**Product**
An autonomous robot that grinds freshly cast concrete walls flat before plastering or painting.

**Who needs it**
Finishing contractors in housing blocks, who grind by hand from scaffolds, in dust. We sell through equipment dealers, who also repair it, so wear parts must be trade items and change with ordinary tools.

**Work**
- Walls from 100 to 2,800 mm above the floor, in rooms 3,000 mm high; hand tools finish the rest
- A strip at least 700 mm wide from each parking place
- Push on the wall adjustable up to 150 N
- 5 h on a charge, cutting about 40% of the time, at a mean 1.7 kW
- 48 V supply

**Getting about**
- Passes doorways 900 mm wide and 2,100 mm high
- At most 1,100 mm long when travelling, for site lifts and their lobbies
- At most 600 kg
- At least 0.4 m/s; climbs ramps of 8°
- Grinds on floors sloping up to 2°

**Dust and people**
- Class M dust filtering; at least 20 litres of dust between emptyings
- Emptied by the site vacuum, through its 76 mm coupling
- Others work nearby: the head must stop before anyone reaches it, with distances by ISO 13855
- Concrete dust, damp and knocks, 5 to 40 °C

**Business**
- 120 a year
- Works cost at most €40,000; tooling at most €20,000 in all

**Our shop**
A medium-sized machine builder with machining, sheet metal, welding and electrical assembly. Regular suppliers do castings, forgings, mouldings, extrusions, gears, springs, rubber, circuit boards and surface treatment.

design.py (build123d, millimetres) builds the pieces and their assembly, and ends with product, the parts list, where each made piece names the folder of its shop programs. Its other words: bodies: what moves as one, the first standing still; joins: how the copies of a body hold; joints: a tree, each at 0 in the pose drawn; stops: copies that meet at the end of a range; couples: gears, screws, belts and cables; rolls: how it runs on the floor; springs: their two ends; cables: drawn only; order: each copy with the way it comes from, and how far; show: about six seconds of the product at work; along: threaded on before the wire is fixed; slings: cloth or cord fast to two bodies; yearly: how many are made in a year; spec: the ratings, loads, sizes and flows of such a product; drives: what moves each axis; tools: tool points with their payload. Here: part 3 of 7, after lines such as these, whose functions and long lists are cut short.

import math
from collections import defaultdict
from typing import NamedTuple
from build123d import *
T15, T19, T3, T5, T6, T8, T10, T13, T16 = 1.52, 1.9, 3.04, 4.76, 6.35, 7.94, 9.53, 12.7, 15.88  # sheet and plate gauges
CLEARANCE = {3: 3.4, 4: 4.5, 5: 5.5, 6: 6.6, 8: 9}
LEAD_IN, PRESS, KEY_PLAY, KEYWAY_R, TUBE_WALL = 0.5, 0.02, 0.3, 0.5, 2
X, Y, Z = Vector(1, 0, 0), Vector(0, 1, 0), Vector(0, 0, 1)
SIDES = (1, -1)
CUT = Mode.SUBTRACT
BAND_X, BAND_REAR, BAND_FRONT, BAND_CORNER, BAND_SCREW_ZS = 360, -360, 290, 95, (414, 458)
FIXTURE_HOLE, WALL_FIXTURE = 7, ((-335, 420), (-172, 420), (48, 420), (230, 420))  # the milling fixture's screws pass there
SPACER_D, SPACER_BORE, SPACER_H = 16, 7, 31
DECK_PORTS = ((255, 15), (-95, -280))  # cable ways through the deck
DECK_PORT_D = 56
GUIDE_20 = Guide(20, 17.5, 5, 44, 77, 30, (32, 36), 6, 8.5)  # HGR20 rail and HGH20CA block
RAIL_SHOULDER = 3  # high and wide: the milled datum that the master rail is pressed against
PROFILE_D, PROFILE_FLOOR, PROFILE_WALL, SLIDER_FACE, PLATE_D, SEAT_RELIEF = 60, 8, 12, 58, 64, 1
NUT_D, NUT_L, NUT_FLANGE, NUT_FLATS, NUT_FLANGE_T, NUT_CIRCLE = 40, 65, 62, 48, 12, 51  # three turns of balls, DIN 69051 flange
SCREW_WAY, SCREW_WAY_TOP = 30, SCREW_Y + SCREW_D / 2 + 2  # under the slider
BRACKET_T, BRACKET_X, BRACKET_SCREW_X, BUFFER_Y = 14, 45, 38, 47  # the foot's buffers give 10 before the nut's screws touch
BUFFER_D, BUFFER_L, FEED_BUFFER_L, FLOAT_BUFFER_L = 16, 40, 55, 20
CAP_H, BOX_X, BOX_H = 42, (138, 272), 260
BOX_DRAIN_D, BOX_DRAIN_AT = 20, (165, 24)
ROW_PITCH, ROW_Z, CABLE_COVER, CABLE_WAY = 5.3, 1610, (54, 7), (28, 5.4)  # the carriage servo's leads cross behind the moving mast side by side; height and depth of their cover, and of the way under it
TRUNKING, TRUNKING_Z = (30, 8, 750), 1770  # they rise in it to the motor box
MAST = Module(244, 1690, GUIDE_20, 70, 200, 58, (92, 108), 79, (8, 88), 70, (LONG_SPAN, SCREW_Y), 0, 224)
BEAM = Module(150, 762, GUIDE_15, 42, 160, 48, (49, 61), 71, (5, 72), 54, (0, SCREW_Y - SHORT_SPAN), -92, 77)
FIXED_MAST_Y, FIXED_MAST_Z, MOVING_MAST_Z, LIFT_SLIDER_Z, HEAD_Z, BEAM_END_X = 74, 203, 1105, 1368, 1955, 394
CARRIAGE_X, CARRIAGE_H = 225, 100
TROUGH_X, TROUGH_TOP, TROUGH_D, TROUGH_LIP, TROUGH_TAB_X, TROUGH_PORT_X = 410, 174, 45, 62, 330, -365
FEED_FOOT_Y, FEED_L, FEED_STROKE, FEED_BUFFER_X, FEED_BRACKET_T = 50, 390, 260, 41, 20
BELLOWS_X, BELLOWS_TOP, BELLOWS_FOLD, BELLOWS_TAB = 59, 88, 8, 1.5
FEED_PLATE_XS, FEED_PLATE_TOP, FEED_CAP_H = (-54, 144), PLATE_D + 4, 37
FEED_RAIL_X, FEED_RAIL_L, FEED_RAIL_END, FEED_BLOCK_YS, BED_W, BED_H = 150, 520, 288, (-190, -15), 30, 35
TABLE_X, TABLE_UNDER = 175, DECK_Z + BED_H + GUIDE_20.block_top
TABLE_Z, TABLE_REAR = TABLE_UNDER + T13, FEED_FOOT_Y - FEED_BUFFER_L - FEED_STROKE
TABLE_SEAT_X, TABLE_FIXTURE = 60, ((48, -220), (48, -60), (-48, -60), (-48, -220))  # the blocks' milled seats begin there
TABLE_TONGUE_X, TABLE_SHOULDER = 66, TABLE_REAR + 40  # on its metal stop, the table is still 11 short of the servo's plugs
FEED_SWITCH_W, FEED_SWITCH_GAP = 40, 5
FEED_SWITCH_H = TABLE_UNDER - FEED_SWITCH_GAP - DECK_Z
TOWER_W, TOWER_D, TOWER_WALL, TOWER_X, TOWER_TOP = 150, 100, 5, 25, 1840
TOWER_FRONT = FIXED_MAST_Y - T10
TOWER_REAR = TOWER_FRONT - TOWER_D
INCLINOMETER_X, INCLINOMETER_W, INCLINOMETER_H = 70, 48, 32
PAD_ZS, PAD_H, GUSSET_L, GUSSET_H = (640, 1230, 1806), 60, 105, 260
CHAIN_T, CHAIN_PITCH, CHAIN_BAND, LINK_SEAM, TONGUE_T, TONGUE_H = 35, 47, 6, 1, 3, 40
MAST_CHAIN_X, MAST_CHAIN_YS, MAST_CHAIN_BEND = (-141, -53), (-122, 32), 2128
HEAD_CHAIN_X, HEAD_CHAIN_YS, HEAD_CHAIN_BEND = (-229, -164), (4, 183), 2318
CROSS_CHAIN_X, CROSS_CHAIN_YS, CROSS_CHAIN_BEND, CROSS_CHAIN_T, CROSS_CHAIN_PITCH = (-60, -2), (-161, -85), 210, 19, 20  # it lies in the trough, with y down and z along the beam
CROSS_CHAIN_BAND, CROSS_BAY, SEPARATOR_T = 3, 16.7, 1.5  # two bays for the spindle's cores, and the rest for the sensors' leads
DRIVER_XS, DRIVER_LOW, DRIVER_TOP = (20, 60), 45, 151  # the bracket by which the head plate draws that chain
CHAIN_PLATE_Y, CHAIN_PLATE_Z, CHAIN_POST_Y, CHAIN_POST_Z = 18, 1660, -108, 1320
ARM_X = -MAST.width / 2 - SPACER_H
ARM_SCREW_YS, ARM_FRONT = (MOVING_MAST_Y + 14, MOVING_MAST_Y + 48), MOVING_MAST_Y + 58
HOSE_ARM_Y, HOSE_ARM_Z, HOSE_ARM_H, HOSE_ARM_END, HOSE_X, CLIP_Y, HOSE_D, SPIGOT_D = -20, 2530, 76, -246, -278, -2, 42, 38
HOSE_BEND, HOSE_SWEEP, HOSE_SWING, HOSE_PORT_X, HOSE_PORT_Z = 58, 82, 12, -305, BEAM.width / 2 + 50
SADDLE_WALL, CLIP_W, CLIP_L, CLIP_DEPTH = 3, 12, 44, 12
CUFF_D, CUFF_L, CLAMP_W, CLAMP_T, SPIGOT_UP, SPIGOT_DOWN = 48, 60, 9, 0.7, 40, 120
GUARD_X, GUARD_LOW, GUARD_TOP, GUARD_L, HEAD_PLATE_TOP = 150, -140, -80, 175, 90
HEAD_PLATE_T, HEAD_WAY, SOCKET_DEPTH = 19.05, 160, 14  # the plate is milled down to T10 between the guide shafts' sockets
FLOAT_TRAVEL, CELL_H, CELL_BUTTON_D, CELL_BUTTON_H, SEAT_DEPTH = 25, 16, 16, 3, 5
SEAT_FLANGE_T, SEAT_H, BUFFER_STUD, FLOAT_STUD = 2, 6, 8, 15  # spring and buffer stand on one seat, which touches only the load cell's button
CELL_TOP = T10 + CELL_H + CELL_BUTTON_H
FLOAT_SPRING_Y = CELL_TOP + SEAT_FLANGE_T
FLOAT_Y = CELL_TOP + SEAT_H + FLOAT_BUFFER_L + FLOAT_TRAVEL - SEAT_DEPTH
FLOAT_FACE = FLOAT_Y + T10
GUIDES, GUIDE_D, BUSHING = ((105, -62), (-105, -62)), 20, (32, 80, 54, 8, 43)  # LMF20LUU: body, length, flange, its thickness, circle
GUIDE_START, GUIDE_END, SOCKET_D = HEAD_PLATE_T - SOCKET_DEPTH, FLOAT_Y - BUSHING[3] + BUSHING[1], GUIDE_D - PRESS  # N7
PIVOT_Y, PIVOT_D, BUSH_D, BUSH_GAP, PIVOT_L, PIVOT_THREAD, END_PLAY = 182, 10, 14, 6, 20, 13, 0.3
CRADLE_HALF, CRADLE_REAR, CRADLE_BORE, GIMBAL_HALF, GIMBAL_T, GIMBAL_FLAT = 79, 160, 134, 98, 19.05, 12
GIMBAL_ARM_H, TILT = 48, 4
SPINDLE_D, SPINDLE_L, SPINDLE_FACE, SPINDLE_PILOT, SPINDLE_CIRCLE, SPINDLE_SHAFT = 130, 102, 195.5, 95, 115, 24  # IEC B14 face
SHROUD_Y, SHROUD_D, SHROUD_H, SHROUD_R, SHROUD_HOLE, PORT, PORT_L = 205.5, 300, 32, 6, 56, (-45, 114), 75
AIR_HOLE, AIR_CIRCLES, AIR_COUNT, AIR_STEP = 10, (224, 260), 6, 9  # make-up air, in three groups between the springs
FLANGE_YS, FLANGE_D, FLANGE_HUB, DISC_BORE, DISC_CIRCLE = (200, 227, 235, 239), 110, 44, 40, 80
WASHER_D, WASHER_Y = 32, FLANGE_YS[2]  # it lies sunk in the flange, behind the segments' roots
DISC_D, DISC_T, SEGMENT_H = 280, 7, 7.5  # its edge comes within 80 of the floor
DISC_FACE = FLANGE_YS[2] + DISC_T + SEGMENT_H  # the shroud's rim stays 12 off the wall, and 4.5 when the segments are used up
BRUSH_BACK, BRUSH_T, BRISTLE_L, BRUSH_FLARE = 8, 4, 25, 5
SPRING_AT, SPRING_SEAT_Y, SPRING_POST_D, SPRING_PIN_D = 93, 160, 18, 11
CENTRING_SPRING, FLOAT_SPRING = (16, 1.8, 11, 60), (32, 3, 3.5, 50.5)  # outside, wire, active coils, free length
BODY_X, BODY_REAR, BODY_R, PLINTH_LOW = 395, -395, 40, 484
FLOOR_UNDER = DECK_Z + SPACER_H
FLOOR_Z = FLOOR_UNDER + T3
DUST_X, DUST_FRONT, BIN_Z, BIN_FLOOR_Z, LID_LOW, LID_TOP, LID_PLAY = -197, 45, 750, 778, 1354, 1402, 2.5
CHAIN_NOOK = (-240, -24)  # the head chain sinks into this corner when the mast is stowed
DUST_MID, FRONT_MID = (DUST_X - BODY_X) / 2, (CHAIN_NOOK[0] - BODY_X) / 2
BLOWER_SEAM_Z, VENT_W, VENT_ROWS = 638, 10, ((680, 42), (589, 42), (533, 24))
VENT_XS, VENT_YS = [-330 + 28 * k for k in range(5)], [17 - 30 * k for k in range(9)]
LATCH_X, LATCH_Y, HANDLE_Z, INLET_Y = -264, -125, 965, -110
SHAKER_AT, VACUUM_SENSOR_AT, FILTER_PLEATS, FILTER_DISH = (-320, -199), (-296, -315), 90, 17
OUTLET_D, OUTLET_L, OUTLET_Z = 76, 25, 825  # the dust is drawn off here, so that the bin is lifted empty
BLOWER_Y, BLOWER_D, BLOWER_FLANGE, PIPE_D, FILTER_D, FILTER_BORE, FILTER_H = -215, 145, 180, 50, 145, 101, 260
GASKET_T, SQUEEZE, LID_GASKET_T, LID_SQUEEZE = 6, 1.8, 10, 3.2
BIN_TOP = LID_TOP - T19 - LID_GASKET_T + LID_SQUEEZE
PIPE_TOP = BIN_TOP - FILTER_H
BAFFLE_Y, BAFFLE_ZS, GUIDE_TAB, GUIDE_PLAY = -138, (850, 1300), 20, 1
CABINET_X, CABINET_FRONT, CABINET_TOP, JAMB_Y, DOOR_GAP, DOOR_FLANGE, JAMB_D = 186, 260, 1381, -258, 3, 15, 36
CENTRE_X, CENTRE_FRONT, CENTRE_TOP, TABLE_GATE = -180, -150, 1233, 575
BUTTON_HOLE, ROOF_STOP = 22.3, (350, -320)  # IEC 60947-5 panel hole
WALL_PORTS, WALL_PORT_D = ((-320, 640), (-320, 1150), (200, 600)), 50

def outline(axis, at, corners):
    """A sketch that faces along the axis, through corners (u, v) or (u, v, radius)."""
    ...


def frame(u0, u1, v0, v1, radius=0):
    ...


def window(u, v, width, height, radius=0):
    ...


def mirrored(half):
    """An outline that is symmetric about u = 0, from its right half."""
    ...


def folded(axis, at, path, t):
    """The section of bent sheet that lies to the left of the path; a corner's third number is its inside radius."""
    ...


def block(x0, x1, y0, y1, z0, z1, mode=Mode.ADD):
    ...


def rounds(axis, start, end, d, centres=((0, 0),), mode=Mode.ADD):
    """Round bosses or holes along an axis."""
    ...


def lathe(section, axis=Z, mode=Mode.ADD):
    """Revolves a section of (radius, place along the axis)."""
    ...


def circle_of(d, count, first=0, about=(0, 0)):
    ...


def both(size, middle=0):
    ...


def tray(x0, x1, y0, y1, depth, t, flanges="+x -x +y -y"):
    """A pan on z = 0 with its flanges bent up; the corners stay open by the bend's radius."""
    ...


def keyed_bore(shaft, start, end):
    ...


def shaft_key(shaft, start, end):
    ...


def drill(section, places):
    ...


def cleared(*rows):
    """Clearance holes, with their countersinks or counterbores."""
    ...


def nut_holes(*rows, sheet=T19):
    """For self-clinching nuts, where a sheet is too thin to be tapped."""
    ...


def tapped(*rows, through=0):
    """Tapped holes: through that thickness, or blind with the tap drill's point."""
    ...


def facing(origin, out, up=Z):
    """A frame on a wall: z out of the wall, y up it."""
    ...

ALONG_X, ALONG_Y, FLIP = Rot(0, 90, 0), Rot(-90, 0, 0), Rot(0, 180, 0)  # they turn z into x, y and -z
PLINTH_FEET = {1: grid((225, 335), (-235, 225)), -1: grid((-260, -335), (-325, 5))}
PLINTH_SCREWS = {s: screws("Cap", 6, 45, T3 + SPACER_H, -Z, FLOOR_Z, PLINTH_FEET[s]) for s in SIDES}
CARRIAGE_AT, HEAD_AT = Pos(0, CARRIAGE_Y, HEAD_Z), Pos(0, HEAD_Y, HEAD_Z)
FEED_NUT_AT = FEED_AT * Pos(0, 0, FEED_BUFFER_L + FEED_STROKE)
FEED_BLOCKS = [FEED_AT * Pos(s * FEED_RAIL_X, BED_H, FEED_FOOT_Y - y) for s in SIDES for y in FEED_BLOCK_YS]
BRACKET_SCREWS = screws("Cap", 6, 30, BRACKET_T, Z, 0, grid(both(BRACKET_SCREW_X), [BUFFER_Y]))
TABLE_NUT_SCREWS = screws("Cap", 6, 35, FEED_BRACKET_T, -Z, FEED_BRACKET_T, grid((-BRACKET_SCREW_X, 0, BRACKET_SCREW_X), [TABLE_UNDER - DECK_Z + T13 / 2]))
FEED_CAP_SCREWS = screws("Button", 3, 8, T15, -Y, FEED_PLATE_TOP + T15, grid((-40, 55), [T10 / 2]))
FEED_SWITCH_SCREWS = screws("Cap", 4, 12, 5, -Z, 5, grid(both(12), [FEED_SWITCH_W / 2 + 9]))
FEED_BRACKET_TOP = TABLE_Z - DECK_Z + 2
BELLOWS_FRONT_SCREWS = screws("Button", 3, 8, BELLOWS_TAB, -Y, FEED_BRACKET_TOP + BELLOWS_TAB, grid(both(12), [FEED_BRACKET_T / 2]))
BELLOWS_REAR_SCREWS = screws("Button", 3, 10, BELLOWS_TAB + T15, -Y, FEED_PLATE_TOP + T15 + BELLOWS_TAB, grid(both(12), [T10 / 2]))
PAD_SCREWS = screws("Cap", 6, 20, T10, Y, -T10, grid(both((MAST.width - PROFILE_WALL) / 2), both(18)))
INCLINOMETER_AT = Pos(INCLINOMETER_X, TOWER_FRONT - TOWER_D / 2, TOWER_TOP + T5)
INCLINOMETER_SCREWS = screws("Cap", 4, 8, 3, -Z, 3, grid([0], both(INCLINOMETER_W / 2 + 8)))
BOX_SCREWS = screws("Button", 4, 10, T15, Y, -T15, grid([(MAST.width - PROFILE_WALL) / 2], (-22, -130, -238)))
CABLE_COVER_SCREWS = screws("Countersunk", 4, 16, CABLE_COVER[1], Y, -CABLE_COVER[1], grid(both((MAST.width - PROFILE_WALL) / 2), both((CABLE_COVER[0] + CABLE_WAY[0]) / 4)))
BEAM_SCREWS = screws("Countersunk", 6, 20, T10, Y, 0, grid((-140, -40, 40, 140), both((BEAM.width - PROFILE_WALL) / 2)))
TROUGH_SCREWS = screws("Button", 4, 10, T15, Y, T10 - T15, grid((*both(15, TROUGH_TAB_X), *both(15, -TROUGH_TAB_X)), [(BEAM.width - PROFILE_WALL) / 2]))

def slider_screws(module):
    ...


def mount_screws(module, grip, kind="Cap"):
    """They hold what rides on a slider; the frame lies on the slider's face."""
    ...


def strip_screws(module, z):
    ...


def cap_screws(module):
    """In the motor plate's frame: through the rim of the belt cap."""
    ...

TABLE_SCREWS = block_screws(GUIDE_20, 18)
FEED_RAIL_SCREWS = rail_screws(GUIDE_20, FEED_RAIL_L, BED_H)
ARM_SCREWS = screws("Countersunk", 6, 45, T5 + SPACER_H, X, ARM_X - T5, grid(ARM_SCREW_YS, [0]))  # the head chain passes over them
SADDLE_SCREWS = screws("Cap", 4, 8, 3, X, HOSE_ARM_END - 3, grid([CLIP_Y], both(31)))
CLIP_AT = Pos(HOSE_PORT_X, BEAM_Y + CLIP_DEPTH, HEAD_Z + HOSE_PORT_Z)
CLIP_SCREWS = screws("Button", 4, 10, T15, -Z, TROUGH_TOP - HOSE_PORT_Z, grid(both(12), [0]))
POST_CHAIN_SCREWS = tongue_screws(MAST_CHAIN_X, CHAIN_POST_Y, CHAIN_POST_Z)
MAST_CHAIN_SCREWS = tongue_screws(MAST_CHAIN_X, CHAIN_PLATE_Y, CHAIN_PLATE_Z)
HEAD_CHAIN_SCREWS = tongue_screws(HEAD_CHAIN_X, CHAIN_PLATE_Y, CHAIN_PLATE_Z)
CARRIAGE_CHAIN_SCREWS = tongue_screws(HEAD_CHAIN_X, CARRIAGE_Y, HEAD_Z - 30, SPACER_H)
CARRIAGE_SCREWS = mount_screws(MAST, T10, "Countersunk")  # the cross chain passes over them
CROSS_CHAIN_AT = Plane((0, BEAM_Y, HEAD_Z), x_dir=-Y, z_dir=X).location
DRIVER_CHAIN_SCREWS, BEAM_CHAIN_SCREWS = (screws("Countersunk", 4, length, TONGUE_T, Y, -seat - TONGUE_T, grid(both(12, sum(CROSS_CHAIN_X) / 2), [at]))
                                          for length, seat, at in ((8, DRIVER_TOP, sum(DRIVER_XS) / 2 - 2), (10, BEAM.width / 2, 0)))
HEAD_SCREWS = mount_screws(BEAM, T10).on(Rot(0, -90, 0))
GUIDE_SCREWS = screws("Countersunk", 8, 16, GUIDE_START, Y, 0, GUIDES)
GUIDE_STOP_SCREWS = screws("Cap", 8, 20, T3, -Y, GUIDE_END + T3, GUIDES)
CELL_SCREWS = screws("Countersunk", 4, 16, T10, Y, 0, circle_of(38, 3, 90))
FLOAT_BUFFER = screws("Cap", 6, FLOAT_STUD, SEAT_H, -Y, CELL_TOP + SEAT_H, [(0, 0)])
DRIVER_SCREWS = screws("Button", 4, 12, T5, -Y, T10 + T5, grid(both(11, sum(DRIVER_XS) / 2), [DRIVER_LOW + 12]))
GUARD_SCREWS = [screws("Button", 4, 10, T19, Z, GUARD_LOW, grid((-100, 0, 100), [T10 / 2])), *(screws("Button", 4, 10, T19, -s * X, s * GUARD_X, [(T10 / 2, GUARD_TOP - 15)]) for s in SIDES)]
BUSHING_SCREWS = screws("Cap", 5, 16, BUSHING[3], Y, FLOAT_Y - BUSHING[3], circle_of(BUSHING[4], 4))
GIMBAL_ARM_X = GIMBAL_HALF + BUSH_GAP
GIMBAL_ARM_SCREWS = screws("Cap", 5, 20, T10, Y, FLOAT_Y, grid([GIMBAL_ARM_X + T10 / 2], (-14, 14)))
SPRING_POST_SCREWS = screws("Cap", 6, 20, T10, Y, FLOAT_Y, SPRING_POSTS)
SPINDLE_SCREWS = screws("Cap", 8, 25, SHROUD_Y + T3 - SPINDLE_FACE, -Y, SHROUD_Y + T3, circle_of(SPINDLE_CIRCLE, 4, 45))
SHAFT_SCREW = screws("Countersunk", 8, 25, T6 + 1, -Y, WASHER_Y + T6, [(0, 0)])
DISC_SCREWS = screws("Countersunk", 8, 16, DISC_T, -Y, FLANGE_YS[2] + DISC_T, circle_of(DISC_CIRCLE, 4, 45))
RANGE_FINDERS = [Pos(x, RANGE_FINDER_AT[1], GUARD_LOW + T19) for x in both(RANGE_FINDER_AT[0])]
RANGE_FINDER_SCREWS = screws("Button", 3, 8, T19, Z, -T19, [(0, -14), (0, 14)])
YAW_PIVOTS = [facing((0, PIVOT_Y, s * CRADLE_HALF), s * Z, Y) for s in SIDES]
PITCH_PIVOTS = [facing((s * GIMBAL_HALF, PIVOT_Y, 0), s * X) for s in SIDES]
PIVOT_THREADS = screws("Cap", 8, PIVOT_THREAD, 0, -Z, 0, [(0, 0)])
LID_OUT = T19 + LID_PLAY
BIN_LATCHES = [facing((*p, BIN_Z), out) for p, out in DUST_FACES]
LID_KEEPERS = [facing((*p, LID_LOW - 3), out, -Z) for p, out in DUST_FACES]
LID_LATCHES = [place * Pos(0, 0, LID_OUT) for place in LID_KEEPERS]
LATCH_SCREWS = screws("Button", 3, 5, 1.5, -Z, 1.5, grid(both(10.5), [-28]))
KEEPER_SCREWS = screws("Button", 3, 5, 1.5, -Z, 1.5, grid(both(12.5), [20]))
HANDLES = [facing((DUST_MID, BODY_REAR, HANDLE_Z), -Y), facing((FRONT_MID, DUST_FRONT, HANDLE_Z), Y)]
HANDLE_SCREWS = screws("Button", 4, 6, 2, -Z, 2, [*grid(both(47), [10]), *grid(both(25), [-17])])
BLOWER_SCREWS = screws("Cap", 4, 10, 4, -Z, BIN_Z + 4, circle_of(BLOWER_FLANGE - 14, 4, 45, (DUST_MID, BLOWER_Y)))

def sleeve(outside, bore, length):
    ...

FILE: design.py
def make_cable_cover():
    """It holds the carriage servo's leads flat on the moving mast's back, and passes the fixed mast's cap with 4 to spare."""
    (height, depth), half = CABLE_COVER, MAST.width / 2 + 2
    with BuildPart() as cover:
        extrude(outline(Y, 0, window(0, 0, 2 * half, height, 4)), -depth)
        block(-half, half, -CABLE_WAY[1], 0, *both(CABLE_WAY[0] / 2), CUT)
        cleared(CABLE_COVER_SCREWS)
    return cover.part


def make_trunking():
    width, depth, length = TRUNKING
    with BuildPart() as duct:
        for wall, mode in ((0, Mode.ADD), (1, CUT)):
            block(wall, depth - wall, *both(width / 2 - wall), 0, length, mode)
    return duct.part


def cover_strip(module):
    half = module.riser[0] - 2
    with BuildPart() as strip:
        extrude(outline(Y, PROFILE_D, frame(-half, half, -T16, module.length + T10 + 2, 2)), T3)
        cleared(strip_screws(module, -T16 / 2), strip_screws(module, module.length + T10 / 2))
    return strip.part


def make_mast_strip():
    return cover_strip(MAST)


def make_beam_strip():
    return cover_strip(BEAM)


def slider(module, grip):
    """Two risers reach out past the cover strip; the ball nut lies in the notch."""
    under, (inner, outer), half = PROFILE_FLOOR + module.guide.block_top, module.riser, module.slider / 2
    with BuildPart() as table:
        extrude(outline(Y, under, frame(-outer, outer, -half, half, 2)), module.top - under)
        block(-inner, inner, SLIDER_FACE, module.top, -half, half, CUT)
        block(-SCREW_WAY / 2, SCREW_WAY / 2, under, SCREW_WAY_TOP, -half, half, CUT)
        extrude(outline(Y, under, frame(-22, 22, -half - 10, NUT_L - NUT_FLANGE_T - BRACKET_T - half + 6, 7)), module.top, mode=CUT)
        cleared(slider_screws(module))
        tapped(BRACKET_SCREWS.on(Pos(0, 0, -half - BRACKET_T)), mount_screws(module, grip).on(Pos(0, module.top)))
    return table.part


def make_mast_slider():
    return slider(MAST, PROFILE_FLOOR)


def make_beam_slider():
    return slider(BEAM, T10)


CAP_AT = Pos(0, 0, CAP_H) * FLIP


def belt_cap(module):
    with BuildPart() as cap:
        tray(-module.reach - T15, module.width / 2 + 2.5 + T15, module.back - T15, PLATE_D + 2.5 + T15, CAP_H, T15)
        cleared(*(row.seen_from(CAP_AT) for row in cap_screws(module)))
    return cap.part


def make_mast_cap():
    return belt_cap(MAST)


def make_beam_cap():
    return belt_cap(BEAM)


FEED_CAP_AT = Pos(0, 0, FEED_CAP_H) * FLIP


def make_feed_cap():
    """Its lower flange ends at the deck's rear edge."""
    left, right, overhang = -FEED_PLATE_XS[1] - T19, -FEED_PLATE_XS[0] + T19, FEED_CAP_H - (FEED_FOOT_Y - FEED_L - BAND_REAR) - 1
    with BuildPart() as cap:
        tray(left, right, -2, FEED_PLATE_TOP + T15, FEED_CAP_H, T15)
        block(left, right, -2, 0, overhang, FEED_CAP_H, CUT)
        cleared(FEED_CAP_SCREWS.seen_from(FEED_CAP_AT), BELLOWS_REAR_SCREWS.seen_from(FEED_CAP_AT))
    return cap.part


def make_feed_bellows():
    """A folded hood from the nut bracket to the motor plate: it covers as much of the screw as the table leaves bare."""
    bracket, folds = FEED_BUFFER_L + FEED_STROKE, 11
    start, cap = bracket + FEED_BRACKET_T, FEED_PLATE_TOP + T15
    pitch, inner, roof = (FEED_L - start) / folds, BELLOWS_X - BELLOWS_FOLD, BELLOWS_TOP - BELLOWS_FOLD - 2
    with BuildPart() as bellows:
        for k in range(folds):
            dip = BELLOWS_FOLD / 2 * (k % 2)
            extrude(outline(Z, start + k * pitch, [(inner, 4), (BELLOWS_X - dip, 4), *mirrored([(BELLOWS_X - dip, BELLOWS_TOP - dip)]), (dip - BELLOWS_X, 4), (-inner, 4), (-inner, roof), (inner, roof)]), pitch)
        block(-20, 20, FEED_BRACKET_TOP, FEED_BRACKET_TOP + BELLOWS_TAB, bracket + 4, start)
        block(-20, 20, cap, roof, FEED_L - BELLOWS_TAB, FEED_L)
        block(-20, 20, cap, cap + BELLOWS_TAB, FEED_L, FEED_L + T10)
        cleared(BELLOWS_FRONT_SCREWS.on(Pos(0, 0, bracket)), BELLOWS_REAR_SCREWS.on(Pos(0, 0, FEED_L)))
    return bellows.part


BOX_AT = Plane((0, -T15, 0), x_dir=X, z_dir=Y).location  # z into the box, y down
BOX_D = PLATE_D + 2.5 + T15


def make_motor_box():
    with BuildPart() as box:
        tray(*BOX_X, 1, BOX_H, BOX_D, T15, "+x +y")
        for place in BOX_SCREWS.places:
            extrude(outline(Z, 0, frame(MAST.width / 2 - 13, BOX_X[0] + 5, *both(11, -place.position.Z), 3)), T15)
        cleared(BOX_SCREWS.seen_from(BOX_AT))
        rounds(Y, BOX_H - T15, BOX_H, BOX_DRAIN_D, [BOX_DRAIN_AT], CUT)
    return box.part


def make_motor_box_lid():
    with BuildPart() as lid:
        extrude(outline(Z, BOX_D, frame(*BOX_X, 1, BOX_H, 3)), T15)
    return lid.part


# ---------------------------------------------------------------- feed table and tower
def make_rail_bed():
    with BuildPart() as bed:
        block(-BED_W / 2, BED_W / 2, -BED_H, 0, 0, FEED_RAIL_L)
        block(GUIDE_20.size / 2, BED_W / 2, 0, RAIL_SHOULDER, 0, FEED_RAIL_L)
        cleared(FEED_RAIL_SCREWS)
    return bed.part

def make_feed_table():
    with BuildPart() as table:
        extrude(outline(Z, TABLE_Z - T16, mirrored([(TABLE_TONGUE_X, TABLE_REAR, 4), (TABLE_TONGUE_X, TABLE_SHOULDER, 10), (TABLE_X, TABLE_SHOULDER, 8), (TABLE_X, FIXED_MAST_Y - 3, 8)])), T16)
        for left, right in ((-TABLE_X, -TABLE_SEAT_X), (TABLE_SEAT_X, TABLE_X)):
            block(left, right, TABLE_REAR, FIXED_MAST_Y, TABLE_Z - T16, TABLE_UNDER, CUT)
        rounds(Z, TABLE_Z - T16, TABLE_Z, 30, [(TOWER_X + 30, TOWER_REAR + 40)], CUT)  # vent of the tower
        rounds(Z, TABLE_Z - T16, TABLE_Z, FIXTURE_HOLE, TABLE_FIXTURE, CUT)
        cleared(TABLE_SCREWS.on(*FEED_BLOCKS))
        tapped(TABLE_NUT_SCREWS.on(FEED_NUT_AT))
    return table.part


def make_feed_switch():
    """The steel table covers its face only when the feed is in."""
    half = FEED_SWITCH_W / 2
    with BuildPart() as switch:
        extrude(outline(Z, 0, frame(-half, half, -half, half + 16, 3)), FEED_SWITCH_SCREWS.grip)
        extrude(outline(Z, 0, frame(-half, half, -half, half, 3)), FEED_SWITCH_H)
        rounds(Y, -half - 10, 0, 12, [(0, FEED_SWITCH_H / 2)])  # plug
        cleared(FEED_SWITCH_SCREWS)
    return switch.part


def make_tower():
    with BuildPart() as tube:
        for inset, mode in ((0, Mode.ADD), (TOWER_WALL, CUT)):
            extrude(outline(Z, TABLE_Z, window(TOWER_X, TOWER_FRONT - TOWER_D / 2, TOWER_W - 2 * inset, TOWER_D - 2 * inset, 2 * TOWER_WALL - inset)), TOWER_TOP - TABLE_Z, mode=mode)
    return tube.part


def make_tower_cap():
    with BuildPart() as cap:
        extrude(outline(Z, TOWER_TOP, window(TOWER_X, TOWER_FRONT - TOWER_D / 2, TOWER_W - 4, TOWER_D - 4, 8)), T5)
        tapped(INCLINOMETER_SCREWS.on(INCLINOMETER_AT), through=T5)
    return cap.part


def make_inclinometer():
    with BuildPart() as sensor:
        extrude(outline(Z, 0, window(0, 0, INCLINOMETER_W, INCLINOMETER_W + 30, 4)), INCLINOMETER_SCREWS.grip)
        extrude(outline(Z, 0, window(0, 0, INCLINOMETER_W, INCLINOMETER_W, 4)), INCLINOMETER_H)
        rounds(X, 0, INCLINOMETER_W / 2 + 8, 12, [(0, INCLINOMETER_H / 2)])  # plug
        cleared(INCLINOMETER_SCREWS)
    return sensor.part


def make_tower_pad():
    with BuildPart() as pad:
        extrude(outline(Y, 0, window(0, 0, MAST.width + 8, PAD_H, 4)), -T10)
        cleared(PAD_SCREWS)
    return pad.part


def make_tower_gusset():
    with BuildPart() as gusset:
        extrude(outline(X, -T6 / 2, [(0, 0), (0, GUSSET_H), (-12, GUSSET_H), (-GUSSET_L, 12), (-GUSSET_L, 0)]), T6)
    return gusset.part


def make_cable_bracket():
    """The bundle is tied to it at the tower's side."""
    with BuildPart() as bracket:
        extrude(outline(Z, 0, [(0, -20), (76, -20, 6), (76, 20, 6), (0, 20)]), T5)
        extrude([outline(Z, 0, window(x, 0, 5, 12, 2)) for x in (38, 68)], T5, mode=CUT)
    return bracket.part


def make_chain_post():
    x = TOWER_X - TOWER_W / 2 + 30
    with BuildPart() as post:
        extrude(folded(Z, CHAIN_POST_Z - 20, [(MAST_CHAIN_X[0], CHAIN_POST_Y), (x, CHAIN_POST_Y, 10), (x, TOWER_REAR)], T6), 40)
        tapped(POST_CHAIN_SCREWS, through=T6)
    return post.part


def make_chain_arm():
    """The carriage servo's leads are tied to its tab."""
    tab, row = (ARM_FRONT - 120, ARM_FRONT - 90), ROW_Z - CHAIN_PLATE_Z
    with BuildPart() as arm:
        extrude(outline(X, ARM_X - T5, [(CHAIN_PLATE_Y + T6, -20), (tab[0], -20, 4), (tab[0], row - 28, 6), (tab[1], row - 28, 6), (tab[1], -20, 4), (ARM_FRONT, -20, 6), (ARM_FRONT, 50, 6), (tab[1], 50), (CHAIN_PLATE_Y + T6, 20)]), T5)
        extrude([outline(X, ARM_X - T5, window(sum(tab) / 2, z, 12, 5, 2)) for z in both(19, row + 2)], T5, mode=CUT)
        cleared(ARM_SCREWS)
    return arm.part


def make_chain_plate():
    with BuildPart() as plate:
        extrude(outline(Y, CHAIN_PLATE_Y, frame(HEAD_CHAIN_X[0], MAST_CHAIN_X[1], *both(20, CHAIN_PLATE_Z), 4)), T6)
        tapped(MAST_CHAIN_SCREWS, HEAD_CHAIN_SCREWS, through=T6)
    return plate.part


def make_hose_arm():
    """It turns outward behind the head chain, which rises past it."""
    y = HOSE_ARM_Y - T5
    with BuildPart() as arm:
        extrude(folded(Z, -HOSE_ARM_H / 2, [(HOSE_ARM_END, CLIP_Y + 14), (HOSE_ARM_END, y), (ARM_X, y), (ARM_X, ARM_FRONT)], T5), HOSE_ARM_H)
        cleared(ARM_SCREWS)
        tapped(SADDLE_SCREWS, through=T5)
    return arm.part


def make_hose_saddle():
    """The hose lies in its groove over half a turn, and the ring at the crown clamps it."""
    ys, centre, groove = both(CLIP_W / 2, CLIP_Y), (CLIP_Y, -HOSE_BEND), HOSE_BEND - HOSE_D / 2
    with BuildPart() as saddle:
        rounds(X, *both(HOSE_D / 2 - 4, HOSE_X), 2 * groove + 12, [centre])
        rounds(X, *both(HOSE_D / 2, HOSE_X), 2 * (groove - SADDLE_WALL), [centre], CUT)
        block(*both(HOSE_D, HOSE_X), *both(HOSE_BEND, CLIP_Y), -2 * HOSE_BEND, -HOSE_BEND, CUT)
        rounds(Y, *ys, HOSE_D + 10, [(HOSE_X, 0)])
        block(HOSE_X, HOSE_ARM_END, *ys, -12, 12)
        block(HOSE_ARM_END - SADDLE_SCREWS.grip, HOSE_ARM_END, *ys, *both(HOSE_ARM_H / 2))
        with Locations(Pos(HOSE_X, *centre) * ALONG_X):
            Torus(HOSE_BEND, HOSE_D / 2, mode=CUT)
        cleared(SADDLE_SCREWS)
    return saddle.part


def make_hose_clip():
    """It hangs under the trough's roof and clamps the hose in the port; both mouths flare, so that the hose bends on no edge."""
    r, half, flare = HOSE_D / 2, CLIP_L / 2, 7
    mouth = [(r, CLIP_W / 2 + 3, 30), (r + flare, half, 1), (r + flare + SADDLE_WALL, half - 1, 1), (r + SADDLE_WALL, CLIP_W / 2 + 1)]
    with BuildPart() as clip:
        block(-18, 18, *both(CLIP_W / 2), 0, TROUGH_TOP - T15 - HOSE_PORT_Z)
        rounds(Y, -half, half, HOSE_D + SADDLE_WALL, mode=CUT)
        lathe([*mouth, *((c[0], -c[1], *c[2:]) for c in reversed(mouth))], Y)
        tapped(CLIP_SCREWS)
    return clip.part


def make_hose_clamp():
    """A worm drive draws its band into the cuff."""
    bore = CUFF_D - 1
    with BuildPart() as clamp:
        rounds(Z, *both(CLAMP_W / 2), bore + 2 * CLAMP_T)
        block(-9, 9, -bore / 2 - 10, 2 - bore / 2, *both(CLAMP_W / 2 + 1.5))
        extrude(outline(X, -9, circle_of(8, 6, 0, (-bore / 2 - 5.5, 0))), -8)
        rounds(Z, -CLAMP_W, CLAMP_W, bore, mode=CUT)
    return clamp.part


def make_hose_cuff():
    return sleeve(CUFF_D, SPIGOT_D - 2, CUFF_L)


def make_spacer():
    return sleeve(SPACER_D, SPACER_BORE, SPACER_H)


def chain(xs, ys, bend, ends, t=CHAIN_T, pitch=CHAIN_PITCH, band_t=CHAIN_BAND, separators=()):
    """An upright energy chain: two side bands with a seam, cross bars, separators and hinge pins at each link, and a fixing tongue under each end."""
    r, middle, half = (ys[1] - ys[0]) / 2, sum(ys) / 2, t / 2
    lows = [row.places[0].position.Z + TONGUE_H / 2 + 2 for row in ends]
    count = round(math.pi * r / pitch)
    pins = [(ys[0], z) for z in range(bend, int(lows[0]) + 15, -pitch)][::-1]
    pins += [(middle - r * math.cos(math.pi * k / count), bend + r * math.sin(math.pi * k / count)) for k in range(1, count)]
    pins += [(ys[1], z) for z in range(bend, int(lows[1]) + 15, -pitch)]
    path = [(ys[0] - half, lows[0]), (ys[0] - half, bend + r + half, r - half), (ys[1] + half, bend + r + half, r - half), (ys[1] + half, lows[1])]
    links = [Pos(sum(xs) / 2, (a[0] + b[0]) / 2, (a[1] + b[1]) / 2) * Rot(math.degrees(math.atan2(b[1] - a[1], b[0] - a[0])), 0, 0) for a, b in zip(pins, pins[1:])]
    with BuildPart() as links_of:
        for x in (xs[0] + 1, xs[1] - 1 - band_t):
            extrude(folded(X, x, path[::-1], t), band_t)
        with Locations(*(link * Pos(x, 0, 0) for link in links for x in both((xs[1] - xs[0]) / 2 - 1))):
            Box(LINK_SEAM, LINK_SEAM, 1.5 * t, mode=CUT)
        with Locations(*(link * Pos(0, 0, s * (half - 2.5)) for link in links for s in SIDES)):
            Box(xs[1] - xs[0] - 6, round(0.43 * pitch), 3)
        for x in separators:
            with Locations(*(link * Pos(x - sum(xs) / 2, 0, 0) for link in links)):
                Box(SEPARATOR_T, round(0.3 * pitch), t - 5)
        for x in (xs[0], xs[1] - 2):
            rounds(X, x, x + 2, round(0.37 * t), pins)
        for y, low, row in zip(ys, lows, ends):
            face = row.places[0].position.Y
            block(xs[0] + 1, xs[1] - 1, min(y - half, face), max(y + half, face + TONGUE_T), low, low + 3)
            block(xs[0] + 1 + band_t, xs[1] - 1 - band_t, y - half + 4, y + half - 4, low, low + 3, CUT)  # mouth for the cables
            block(xs[0] + 1, xs[1] - 1, face, face + TONGUE_T, low - TONGUE_H, low + 3)
            cleared(row)
    return links_of.part


def make_mast_chain():
    return chain(MAST_CHAIN_X, MAST_CHAIN_YS, MAST_CHAIN_BEND, (POST_CHAIN_SCREWS, MAST_CHAIN_SCREWS))


def make_head_chain():
    return chain(HEAD_CHAIN_X, HEAD_CHAIN_YS, HEAD_CHAIN_BEND, (HEAD_CHAIN_SCREWS, CARRIAGE_CHAIN_SCREWS))


def make_cross_chain():
    separators = [CROSS_CHAIN_X[1] - 1 - CROSS_CHAIN_BAND - k * (CROSS_BAY + SEPARATOR_T) + SEPARATOR_T / 2 for k in (1, 2)]
    return chain(CROSS_CHAIN_X, CROSS_CHAIN_YS, CROSS_CHAIN_BEND, (DRIVER_CHAIN_SCREWS, BEAM_CHAIN_SCREWS), CROSS_CHAIN_T, CROSS_CHAIN_PITCH, CROSS_CHAIN_BAND, separators)


# ---------------------------------------------------------------- carriage
def make_carriage_plate():
    with BuildPart() as plate:
        extrude(outline(Y, 0, frame(-CARRIAGE_X, 160, -CARRIAGE_H - 2, CARRIAGE_H + 2, 8)), T10)
        cleared(CARRIAGE_SCREWS, BEAM_SCREWS)
        tapped(CARRIAGE_CHAIN_SCREWS.seen_from(CARRIAGE_AT), through=T10)
    return plate.part


TROUGH_AT = Plane((0, T10 - T15, 0), x_dir=X, z_dir=Y).location  # z to the wall, y down


def make_cable_trough():
    low = BEAM.width / 2 + 5
    with BuildPart() as trough:
        tray(-TROUGH_X, TROUGH_X, -TROUGH_TOP, -low, TROUGH_D, T15, "+x -x -y")
        extrude(outline(Y, -TROUGH_TOP, frame(-CARRIAGE_X, TROUGH_X - 2 * T15 - 0.5, TROUGH_D / 2, TROUGH_LIP, 4)), T15)  # the roof reaches out over the chain
        for x in both(TROUGH_TAB_X):
            extrude(outline(Z, 0, frame(x - 26, x + 26, -low - 5, 20 - low, 4)), T15)
        extrude(outline(Z, 0, frame(-CARRIAGE_X - 3, 163, -CARRIAGE_H - 5, 0, 4)), T15, mode=CUT)
        extrude(trough_port(0, 0), T15, mode=CUT)
        cleared(TROUGH_SCREWS.seen_from(TROUGH_AT), CLIP_SCREWS.on(CLIP_AT).seen_from(CARRIAGE_AT * TROUGH_AT))
    return trough.part


def trough_port(z, grow):
    """The way for hose and cables."""
    return outline(Z, z, frame(TROUGH_PORT_X - 28 - grow, HOSE_X + 35 + grow, 13 - TROUGH_TOP - grow, grow - BEAM.width / 2 - 15, 10 + grow))


def make_edge_trim():
    with BuildPart() as trim:
        for z, height, grow in ((-2, 2, 2.5), (0, T15, 0), (T15, 1.5, 0.8)):
            extrude(trough_port(z, grow), height)
        extrude(trough_port(-2, -1.5), T15 + 3.5, mode=CUT)
    return trim.part


# ================================================================ head
def make_head_plate():
    """The guide shafts are pressed into its two sockets, and screwed down on their floors."""
    r = SOCKET_D / 2
    with BuildPart() as plate:
        extrude(outline(Y, 0, mirrored([(GUARD_X - T19, GUARD_LOW + T19, 5), (GUARD_X - T19, GUARD_TOP + 30, 10), (95, HEAD_PLATE_TOP - 20, 10)])), HEAD_PLATE_T)
        block(*both(HEAD_WAY / 2), T10, HEAD_PLATE_T, GUARD_LOW, HEAD_PLATE_TOP, CUT)
        drill([(0, 0), (r + LEAD_IN, 0), (r, -LEAD_IN), (r, -SOCKET_DEPTH), (0, -SOCKET_DEPTH)], [facing((x, HEAD_PLATE_T, z), Y) for x, z in GUIDES])
        cleared(HEAD_SCREWS, GUIDE_SCREWS, CELL_SCREWS)
        tapped(DRIVER_SCREWS, through=T10)
        tapped(*GUARD_SCREWS)
    return plate.part


def make_chain_driver():
    """It reaches back over the beam, under the cross chain's moving end."""
    with BuildPart() as driver:
        extrude(folded(X, DRIVER_XS[0], [(T10 + T5, DRIVER_LOW), (T10 + T5, DRIVER_TOP), (5 - BEAM.top, DRIVER_TOP)], T5), DRIVER_XS[1] - DRIVER_XS[0])
        cleared(DRIVER_SCREWS)
        tapped(DRIVER_CHAIN_SCREWS.on(CROSS_CHAIN_AT).seen_from(HEAD_AT), through=T5)
    return driver.part


def make_head_guard():
    with BuildPart() as guard:
        extrude(folded(Y, 0, [(-GUARD_X, GUARD_TOP), (-GUARD_X, GUARD_LOW), (GUARD_X, GUARD_LOW), (GUARD_X, GUARD_TOP)], T19), GUARD_L)
        cleared(*GUARD_SCREWS, RANGE_FINDER_SCREWS.on(*RANGE_FINDERS))
    return guard.part


def make_range_finder():
    with BuildPart() as sensor:
        extrude(outline(Z, 0, window(0, 0, 20, 44, 2)), 30)
        rounds(Y, 21, 22, 9, [(0, 8), (0, 21)], CUT)  # lenses
        tapped(RANGE_FINDER_SCREWS)
    return sensor.part


def make_guide_shaft():
    r, at = GUIDE_D / 2, Pos(GUIDES[0][0], 0, GUIDES[0][1])
    with BuildPart() as shaft:
        lathe([(0, GUIDE_START), (r - LEAD_IN, GUIDE_START), (r, GUIDE_START + LEAD_IN), (r, GUIDE_END - 1), (r - 1, GUIDE_END), (0, GUIDE_END)], Y)
        tapped(*(row.only(0).seen_from(at) for row in (GUIDE_SCREWS, GUIDE_STOP_SCREWS)))
    return shaft.part


def make_stop_washer():
    return sleeve(30, 8.4, T3)


def make_ball_bushing():
    body, _, flange, flange_t, _ = BUSHING
    with BuildPart() as bushing:
        rounds(Y, FLOAT_Y - flange_t, GUIDE_END, body - 0.02)
        rounds(Y, FLOAT_Y - flange_t, FLOAT_Y, flange)
        rounds(Y, FLOAT_Y - flange_t, GUIDE_END, GUIDE_D + 0.04, mode=CUT)
        cleared(BUSHING_SCREWS)
    return bushing.part


def make_load_cell():
    with BuildPart() as cell:
        rounds(Y, T10, T10 + CELL_H, 52)
        rounds(Y, T10 + CELL_H, CELL_TOP, CELL_BUTTON_D)
        rounds(Z, 0, 34, 8, [(0, T10 + CELL_H / 2)])  # cable outlet
        tapped(CELL_SCREWS, FLOAT_BUFFER)
    return cell.part


def make_spring_seat():
    """The buffer's stud clamps it on the load cell's button, 3 clear of the case."""
    bore, pin, rim = CLEARANCE[FLOAT_BUFFER.d] / 2, FLOAT_SPRING[0] / 2 - FLOAT_SPRING[1] - 0.5, FLOAT_SPRING[0] / 2 + 1
    with BuildPart() as seat:
        lathe([(bore, 0), (rim, 0), (rim, SEAT_FLANGE_T), (pin, SEAT_FLANGE_T), (pin, SEAT_H - LEAD_IN), (pin - LEAD_IN, SEAT_H), (bore, SEAT_H)])
    return seat.part


def make_float_spring():
    return sleeve(FLOAT_SPRING[0], FLOAT_SPRING[0] - 2 * FLOAT_SPRING[1], FLOAT_Y + SEAT_DEPTH - FLOAT_SPRING_Y)


def make_centring_spring():
    return sleeve(CENTRING_SPRING[0], CENTRING_SPRING[0] - 2 * CENTRING_SPRING[1], SHROUD_Y - SPRING_SEAT_Y)


def make_float_plate():
    edge = SPRING_AT + 13
    with BuildPart() as plate:
        extrude(outline(Y, FLOAT_Y, mirrored([(edge, -edge, 10), (edge + 28, -84, 12), (edge + 28, -40, 12), (edge + 10, -20, 12), (edge + 10, 30, 12), (edge, edge, 10), (SPRING_AT - 13, edge, 10), (60, 70, 15)])), T10)
        rounds(Y, FLOAT_Y, FLOAT_FACE, BUSHING[0], GUIDES, CUT)
        rounds(Y, FLOAT_Y, FLOAT_Y + SEAT_DEPTH, FLOAT_SPRING[0] + 1, mode=CUT)
        tapped(BUSHING_SCREWS.on(*(Pos(x, 0, z) for x, z in GUIDES)), through=T10)
        cleared(GIMBAL_ARM_SCREWS.on(Pos(), FLIP), SPRING_POST_SCREWS)
    return plate.part


def make_gimbal_arm():
    half, end = GIMBAL_ARM_H / 2, PIVOT_Y + 13
    with BuildPart() as arm:
        extrude(outline(X, GIMBAL_ARM_X, [(FLOAT_FACE, -half), (end, -half, 12), (end, half, 12), (FLOAT_FACE, half)]), T10)
        extrude(outline(X, GIMBAL_ARM_X, frame(FLOAT_FACE + 25, PIVOT_Y - 22, -8, 8, 8)), T10, mode=CUT)
        rounds(X, GIMBAL_ARM_X, GIMBAL_ARM_X + T10, BUSH_D, [(PIVOT_Y, 0)], CUT)
        tapped(GIMBAL_ARM_SCREWS)
    return arm.part


def rounded_square(half):
    return window(0, 0, 2 * half, 2 * half, half - GIMBAL_FLAT)


def make_gimbal_ring():
    inner = CRADLE_HALF + BUSH_GAP
    with BuildPart() as ring:
        extrude(outline(Y, PIVOT_Y - GIMBAL_T / 2, rounded_square(GIMBAL_HALF)), GIMBAL_T)
        extrude(outline(Y, PIVOT_Y - GIMBAL_T / 2, rounded_square(inner)), GIMBAL_T, mode=CUT)
        rounds(Z, -GIMBAL_HALF, GIMBAL_HALF, BUSH_D, [(0, PIVOT_Y)], CUT)
        tapped(PIVOT_THREADS.on(*PITCH_PIVOTS), through=GIMBAL_HALF - inner + 1)
    return ring.part


def make_pivot_bush():
    bore, seat, end = PIVOT_D / 2, BUSH_D / 2 + 0.025, PIVOT_L - END_PLAY
    with BuildPart() as bush:
        lathe([(bore, END_PLAY), (9, END_PLAY), (9, BUSH_GAP), (seat, BUSH_GAP), (seat, end - LEAD_IN), (seat - LEAD_IN, end), (bore, end)])
    return bush.part


def make_shoulder_screw():
    r = PIVOT_D / 2 - 0.02
    with BuildPart() as screw:
        lathe([(0, -PIVOT_THREAD), (3.4, -PIVOT_THREAD), (4, 0.6 - PIVOT_THREAD), (4, 0), (r, 0), (r, PIVOT_L), (8, PIVOT_L), (8, PIVOT_L + 7), (0, PIVOT_L + 7)])
        extrude(outline(Z, PIVOT_L + 7, circle_of(5.8, 6)), -4, mode=CUT)
    return screw.part


def make_spindle_cradle():
    with BuildPart() as cradle:
        extrude(outline(Y, CRADLE_REAR, rounded_square(CRADLE_HALF)), SHROUD_Y - CRADLE_REAR)
        rounds(Y, CRADLE_REAR, SPINDLE_FACE, CRADLE_BORE, mode=CUT)
        rounds(Y, SPINDLE_FACE, SHROUD_Y, SPINDLE_PILOT, mode=CUT)  # IEC B14 pilot
        cleared(SPINDLE_SCREWS)
        tapped(PIVOT_THREADS.on(*YAW_PIVOTS), through=CRADLE_HALF - CRADLE_BORE / 2 + 1)
    return cradle.part


def make_spindle_motor():
    r, back = SPINDLE_D / 2, SPINDLE_FACE - SPINDLE_L
    fins = [c for k in range(6) for c in ((r, back + 14 + 8 * k), (r - 5, back + 14 + 8 * k), (r - 5, back + 18 + 8 * k), (r, back + 18 + 8 * k))]
    with BuildPart() as motor:
        lathe([(0, back), (r - 8, back), (r, back + 8), *fins, (r, SPINDLE_FACE), (SPINDLE_PILOT / 2 - 0.02, SPINDLE_FACE), (SPINDLE_PILOT / 2 - 0.02, SPINDLE_FACE + 3), (0, SPINDLE_FACE + 3)], Y)
        extrude(outline(Z, 0, window(0, back + 26, 38, 22, 4)), r + 10)  # plug
        rounds(Y, SPINDLE_FACE - 50, SPINDLE_FACE + 3, 30.1, mode=CUT)
        tapped(SPINDLE_SCREWS)
    return motor.part


def make_spindle_shaft():
    end = WASHER_Y - 1
    with BuildPart() as shaft:
        rounds(Z, SPINDLE_FACE - 49.9, FLANGE_YS[0], 30)
        rounds(Z, FLANGE_YS[0], end, SPINDLE_SHAFT - 0.02)
        shaft_key(SPINDLE_SHAFT, FLANGE_YS[0] + 5, end - 4)
        tapped(SHAFT_SCREW.seen_from(ALONG_Y))
    return shaft.part


def make_disc_flange():
    back, shoulder, face, end = FLANGE_YS
    bore, pilot, recess = SPINDLE_SHAFT / 2, DISC_BORE / 2 - 0.02, WASHER_D / 2 + 0.5
    with BuildPart() as flange:
        lathe([(bore, back + LEAD_IN), (bore + LEAD_IN, back), (FLANGE_HUB / 2, back), (FLANGE_HUB / 2, shoulder), (FLANGE_D / 2, shoulder), (FLANGE_D / 2, face), (pilot, face), (pilot, end - LEAD_IN), (pilot - LEAD_IN, end),
               (recess, end), (recess, WASHER_Y), (bore, WASHER_Y)])
        keyed_bore(SPINDLE_SHAFT, back, end)
        tapped(DISC_SCREWS.seen_from(ALONG_Y), through=face - shoulder)
    return flange.part


def make_shaft_washer():
    with BuildPart() as washer:
        rounds(Y, WASHER_Y, WASHER_Y + T6, WASHER_D)
        cleared(SHAFT_SCREW)
    return washer.part


def make_diamond_disc():
    plate = FLANGE_YS[2] + DISC_T
    with BuildPart() as disc:
        rounds(Y, FLANGE_YS[2], plate, DISC_D)
        with Locations(*(Rot(0, 18 * k, 0) * Pos(DISC_D / 2 - 22, (plate + DISC_FACE) / 2, 0) * Rot(0, 20, 0) for k in range(20))):
            Box(40, DISC_FACE - plate, 11)
        rounds(Y, FLANGE_YS[2], plate, DISC_BORE, mode=CUT)
        rounds(Y, FLANGE_YS[2], plate, 28, circle_of(160, 6), CUT)  # dust holes
        cleared(DISC_SCREWS)
    return disc.part


def make_shroud():
    """Spun about z, with its back on z = 0. Its air holes have three times the port's area, so that 38 l/s draw it onto the wall with only 15 N, however the brush seals."""
    r, at = SHROUD_D / 2, Pos(0, SHROUD_Y, 0) * ALONG_Y
    air_holes = [p for d in AIR_CIRCLES for k in range(AIR_COUNT) for p in circle_of(d, 4, AIR_STEP * (k - (AIR_COUNT - 1) / 2))[:3]]
    with BuildPart() as shroud:
        revolve(folded(Y, 0, [(0, 0), (r, 0, SHROUD_R), (r, SHROUD_H)], T3), Axis.Z)
        rounds(Z, 0, T3, SHROUD_HOLE, mode=CUT)
        rounds(Z, 0, T3, AIR_HOLE, air_holes, CUT)
        rounds(Z, 0, T3, SPIGOT_D - 2 * TUBE_WALL, [(PORT[0], -PORT[1])], CUT)
        cleared(SPINDLE_SCREWS.seen_from(at))
    return shroud.part


def make_shroud_port():
    return sleeve(SPIGOT_D, SPIGOT_D - 2 * TUBE_WALL, PORT_L)


def make_brush_ring():
    """Its long bristles lean outward: they give way to a fin, and splay as the segments wear."""
    r, root = SHROUD_D / 2, DISC_FACE - BRISTLE_L
    with BuildPart() as brush:
        lathe([(r, root - BRUSH_BACK), (r + BRUSH_T, root - BRUSH_BACK), (r + BRUSH_T, root), (r + BRUSH_T - 1, root), (r + BRUSH_T + BRUSH_FLARE - 1, DISC_FACE), (r + BRUSH_FLARE, DISC_FACE), (r + 1, root), (r, root)], Y)
    return brush.part


def make_spring_post():
    """Its tip ends the shroud's tilt."""
    pin, tip = SPRING_PIN_D / 2, SHROUD_Y - (SPRING_AT + SPRING_PIN_D / 2 - 1) * math.tan(math.radians(TILT))
    with BuildPart() as post:
        lathe([(0, FLOAT_FACE), (SPRING_POST_D / 2, FLOAT_FACE), (SPRING_POST_D / 2, SPRING_SEAT_Y), (pin, SPRING_SEAT_Y), (pin, tip - 1), (pin - 1, tip), (0, tip)], Y)
        tapped(SPRING_POST_SCREWS.only(0).seen_from(Pos(SPRING_AT, 0, SPRING_AT)))
    return post.part


# ================================================================ body
def make_plinth_rim():
    x, rear = BODY_X + T19, BODY_REAR - T19
    with BuildPart() as rim:
        extrude(folded(Z, PLINTH_LOW, [(-x, DUST_FRONT), (-x, rear, BODY_R), (x, rear, BODY_R), (x, CABINET_FRONT)], T19), FLOOR_Z - PLINTH_LOW)
    return rim.part


def make_left_floor():
    with BuildPart() as floor:
        extrude(outline(Z, FLOOR_UNDER, [(-BODY_X, BODY_REAR, BODY_R), (CENTRE_X + T19, BODY_REAR), (CENTRE_X + T19, DUST_FRONT), (-BODY_X, DUST_FRONT)]), T3)
        cleared(PLINTH_SCREWS[-1])
    return floor.part


def make_right_floor():
    with BuildPart() as floor:
        extrude(outline(Z, FLOOR_UNDER, [(CABINET_X, BODY_REAR), (BODY_X, BODY_REAR, BODY_R), (BODY_X, CABINET_FRONT), (CABINET_X, CABINET_FRONT)]), T3)
        rounds(Z, FLOOR_UNDER, FLOOR_Z, DECK_PORT_D, DECK_PORTS[:1], CUT)
        cleared(PLINTH_SCREWS[1])
    return floor.part


def outer_wall(low, high, out=0):
    """The left and rear faces of the dust collector, round its large corner."""
    extrude(folded(Z, low, [(-BODY_X - out, DUST_FRONT + out), (-BODY_X - out, BODY_REAR - out, BODY_R + out - T19), (DUST_X + out, BODY_REAR - out)], T19), high - low)


def inner_wall(low, high, out=0):
    """The right and front faces, round the nook."""
    x, y, side, front = CHAIN_NOOK[0] + out, CHAIN_NOOK[1] + out, DUST_X + out, DUST_FRONT + out
    extrude(folded(Z, low, [(side, BODY_REAR + T19 - out), (side, y), (x, y), (x, front), (T19 - BODY_X - out, front)], T19), high - low)


def dust_plan(z, inset):
    x, y, side, front = CHAIN_NOOK[0] - inset, CHAIN_NOOK[1] - inset, DUST_X - inset, DUST_FRONT - inset
    convex, concave = max(2 * T19 - max(inset, 0), 0), T19 + max(inset, 0)
    return outline(Z, z, [(inset - BODY_X, BODY_REAR + inset, BODY_R - inset), (side, BODY_REAR + inset), (side, y, convex), (x, y, concave), (x, front, convex), (inset - BODY_X, front)])


def vents(axis, at, places, rows=VENT_ROWS):
    slots = [outline(axis, at, window(u, z, VENT_W, height, VENT_W / 2)) for u in places for z, height in rows]
    extrude(slots, T19, mode=CUT)


def vented_wall(low, high, rows):
    outer_wall(low, high)
    vents(Y, BODY_REAR, VENT_XS, rows)
    vents(X, -BODY_X, VENT_YS, rows)


def make_blower_lower_wall():
    with BuildPart() as wall:
        vented_wall(FLOOR_Z, BLOWER_SEAM_Z, VENT_ROWS[1:])
    return wall.part


def make_blower_outer_wall():
    with BuildPart() as wall:
        vented_wall(BLOWER_SEAM_Z, BIN_Z, VENT_ROWS[:1])
        nut_holes(LATCH_SCREWS.on(*BIN_LATCHES[:2]))
    return wall.part


def make_blower_inner_wall():
    with BuildPart() as wall:
        inner_wall(FLOOR_Z, BIN_Z)
        vents(Y, DUST_FRONT - T19, [x - 44 for x in VENT_XS])
        rounds(X, DUST_X - T19, DUST_X, WALL_PORT_D, WALL_PORTS[:1], CUT)
        nut_holes(LATCH_SCREWS.on(BIN_LATCHES[2]))
    return wall.part

def make_blower_deck():
    with BuildPart() as deck:
        extrude(dust_plan(BIN_Z - T5, T19), T5)
        rounds(Z, BIN_Z - T5, BIN_Z, BLOWER_D + 3, [(DUST_MID, BLOWER_Y)], CUT)
        rounds(Z, BIN_Z - T5, BIN_Z, 20, PLINTH_FEET[-1], CUT)  # for the driver
        tapped(BLOWER_SCREWS, through=T5)
    return deck.part


def make_bin_guide():
    """It stands on the blower deck and centres the bin."""
    face = -T19 - GUIDE_PLAY
    with BuildPart() as tab:
        extrude(outline(X, -T5 / 2, [(0, face), (GUIDE_TAB / 2, face), (GUIDE_TAB, face - 5), (GUIDE_TAB, face - GUIDE_TAB), (0, face - GUIDE_TAB)]), T5)
    return tab.part


def make_blower():
    r, top = BLOWER_D / 2, BIN_FLOOR_Z - GASKET_T + SQUEEZE - BIN_Z
    with BuildPart() as blower:
        lathe([(0, -175), (48, -175), (52, -90), (r, -80), (r, 0), (BLOWER_FLANGE / 2, 0), (BLOWER_FLANGE / 2, 4), (48, 4), (48, top), (PIPE_D / 2 - 2, top), (PIPE_D / 2 - 2, -60), (0, -60)])
        with Locations(*(Rot(0, 0, 45 * k) * Pos(r / 2 + 5, 0, -45) for k in range(8))):  # exhaust slots
            Box(r, 14, 24, mode=CUT)
        cleared(BLOWER_SCREWS.seen_from(Pos(DUST_MID, BLOWER_Y, BIN_Z)))
    return blower.part


def make_blower_gasket():
    return sleeve(92, PIPE_D + 10, GASKET_T)


def bin_screws(*faces):
    return KEEPER_SCREWS.on(*(places[k] for places in (BIN_LATCHES, LID_KEEPERS) for k in faces)), HANDLE_SCREWS.on(HANDLES[faces[0] > 0])


def make_bin_outer_wall():
    with BuildPart() as wall:
        outer_wall(BIN_Z, BIN_TOP)
        nut_holes(*bin_screws(0, 1))
    return wall.part


def make_bin_inner_wall():
    with BuildPart() as wall:
        inner_wall(BIN_Z, BIN_TOP)
        rounds(Y, DUST_FRONT - T19, DUST_FRONT, OUTLET_D - 2 * TUBE_WALL, [(FRONT_MID, OUTLET_Z)], CUT)
        nut_holes(*bin_screws(2))
    return wall.part


def make_bin_outlet():
    return sleeve(OUTLET_D, OUTLET_D - 2 * TUBE_WALL, OUTLET_L)


def make_outlet_cap():
    """It is stretched over the outlet, and the vacuum draws it tighter."""
    r, mouth = OUTLET_D / 2, 7
    with BuildPart() as cap:
        lathe([(r - 0.5, mouth), (r + 4, mouth), (r + 4, OUTLET_L + 5, 3), (0, OUTLET_L + 5), (0, OUTLET_L), (r - 0.5, OUTLET_L)])
    return cap.part


def make_bin_baffle():
    """It shields the filter from the inlet, and props the two long walls against the vacuum."""
    width = DUST_X + BODY_X - 2 * T19
    with BuildPart() as baffle:
        extrude(outline(Y, BAFFLE_Y, frame(*sorted(both(width / 2, DUST_MID)), *BAFFLE_ZS)), T19)
        extrude([outline(Y, BAFFLE_Y, window(DUST_MID, BAFFLE_ZS[0] + z, width - 60, 130, 20)) for z in (95, 255)], T19, mode=CUT)
    return baffle.part


def make_bin_floor():
    with BuildPart() as floor:
        extrude(dust_plan(BIN_FLOOR_Z, T19), T19)
        rounds(Z, BIN_FLOOR_Z, BIN_FLOOR_Z + T19, PIPE_D - 2 * TUBE_WALL, [(DUST_MID, BLOWER_Y)], CUT)
    return floor.part


def make_standpipe():
    """It leads the filtered air down past the dust, for which 27 litres lie under the filter."""
    return sleeve(PIPE_D, PIPE_D - 2 * TUBE_WALL, PIPE_TOP + 25 - BIN_FLOOR_Z - T19)


def make_filter_cartridge():
    """Its pleats have 0.7 m2. It is open to the standpipe, and shut at the top by a dished cap, which the shaker strikes."""
    r = FILTER_D / 2
    with BuildPart() as cartridge:
        pleats = [p for pair in zip(circle_of(FILTER_D - 4, FILTER_PLEATS), circle_of(FILTER_D - 38, FILTER_PLEATS, 180 / FILTER_PLEATS)) for p in pair]
        extrude(outline(Z, 12, pleats), FILTER_H - 24)
        for z in (0, FILTER_H - 12):
            rounds(Z, z, z + 12, 2 * r)
        rounds(Z, 30, FILTER_H - FILTER_DISH - 3, FILTER_BORE, mode=CUT)
        rounds(Z, FILTER_H - FILTER_DISH, FILTER_H, FILTER_BORE, mode=CUT)
        rounds(Z, 0, 30, PIPE_D - 2 * TUBE_WALL, mode=CUT)
        rounds(Z, 0, 25, PIPE_D - 0.1, mode=CUT)
    return cartridge.part


def make_chest_handle():
    with BuildPart() as handle:
        extrude(outline(Z, 0, mirrored([(34, -25, 4), (34, 2), (56, 2, 4), (56, 18, 4)])), 2)
        rounds(X, -44, 44, 12, [(-3, 7)])
        extrude(outline(Z, 4, frame(-53, 53, -63, 1, 10)), 8)
        extrude(outline(Z, 4, frame(-45, 45, -55, -7, 3)), 8, mode=CUT)
        cleared(HANDLE_SCREWS)
    return handle.part


def make_lid_outer_rim():
    with BuildPart() as rim:
        outer_wall(LID_LOW, LID_TOP - T19, LID_OUT)
        nut_holes(LATCH_SCREWS.on(*LID_LATCHES[:2]))
    return rim.part


def make_lid_inner_rim():
    with BuildPart() as rim:
        inner_wall(LID_LOW, LID_TOP - T19, LID_OUT)
        nut_holes(LATCH_SCREWS.on(LID_LATCHES[2]))
    return rim.part


def make_lid_top():
    with BuildPart() as top:
        extrude(dust_plan(LID_TOP - T19, -LID_OUT), T19)
        rounds(Z, LID_TOP - T19, LID_TOP, SPIGOT_D + 0.2, [(HOSE_X, INLET_Y)], CUT)
        rounds(Z, LID_TOP - T19, LID_TOP, BUTTON_HOLE, [SHAKER_AT, VACUUM_SENSOR_AT], CUT)
    return top.part


def make_inlet_spigot():
    return sleeve(SPIGOT_D, SPIGOT_D - 2 * TUBE_WALL, SPIGOT_UP + SPIGOT_DOWN)


def make_lid_gasket():
    with BuildPart() as gasket:
        extrude(dust_plan(BIN_TOP - LID_SQUEEZE, -0.8), LID_GASKET_T)
        extrude(dust_plan(BIN_TOP - LID_SQUEEZE, 12), LID_GASKET_T, mode=CUT)
    return gasket.part


def make_filter_gasket():
    return sleeve(FILTER_D, FILTER_BORE + 14, LID_GASKET_T)
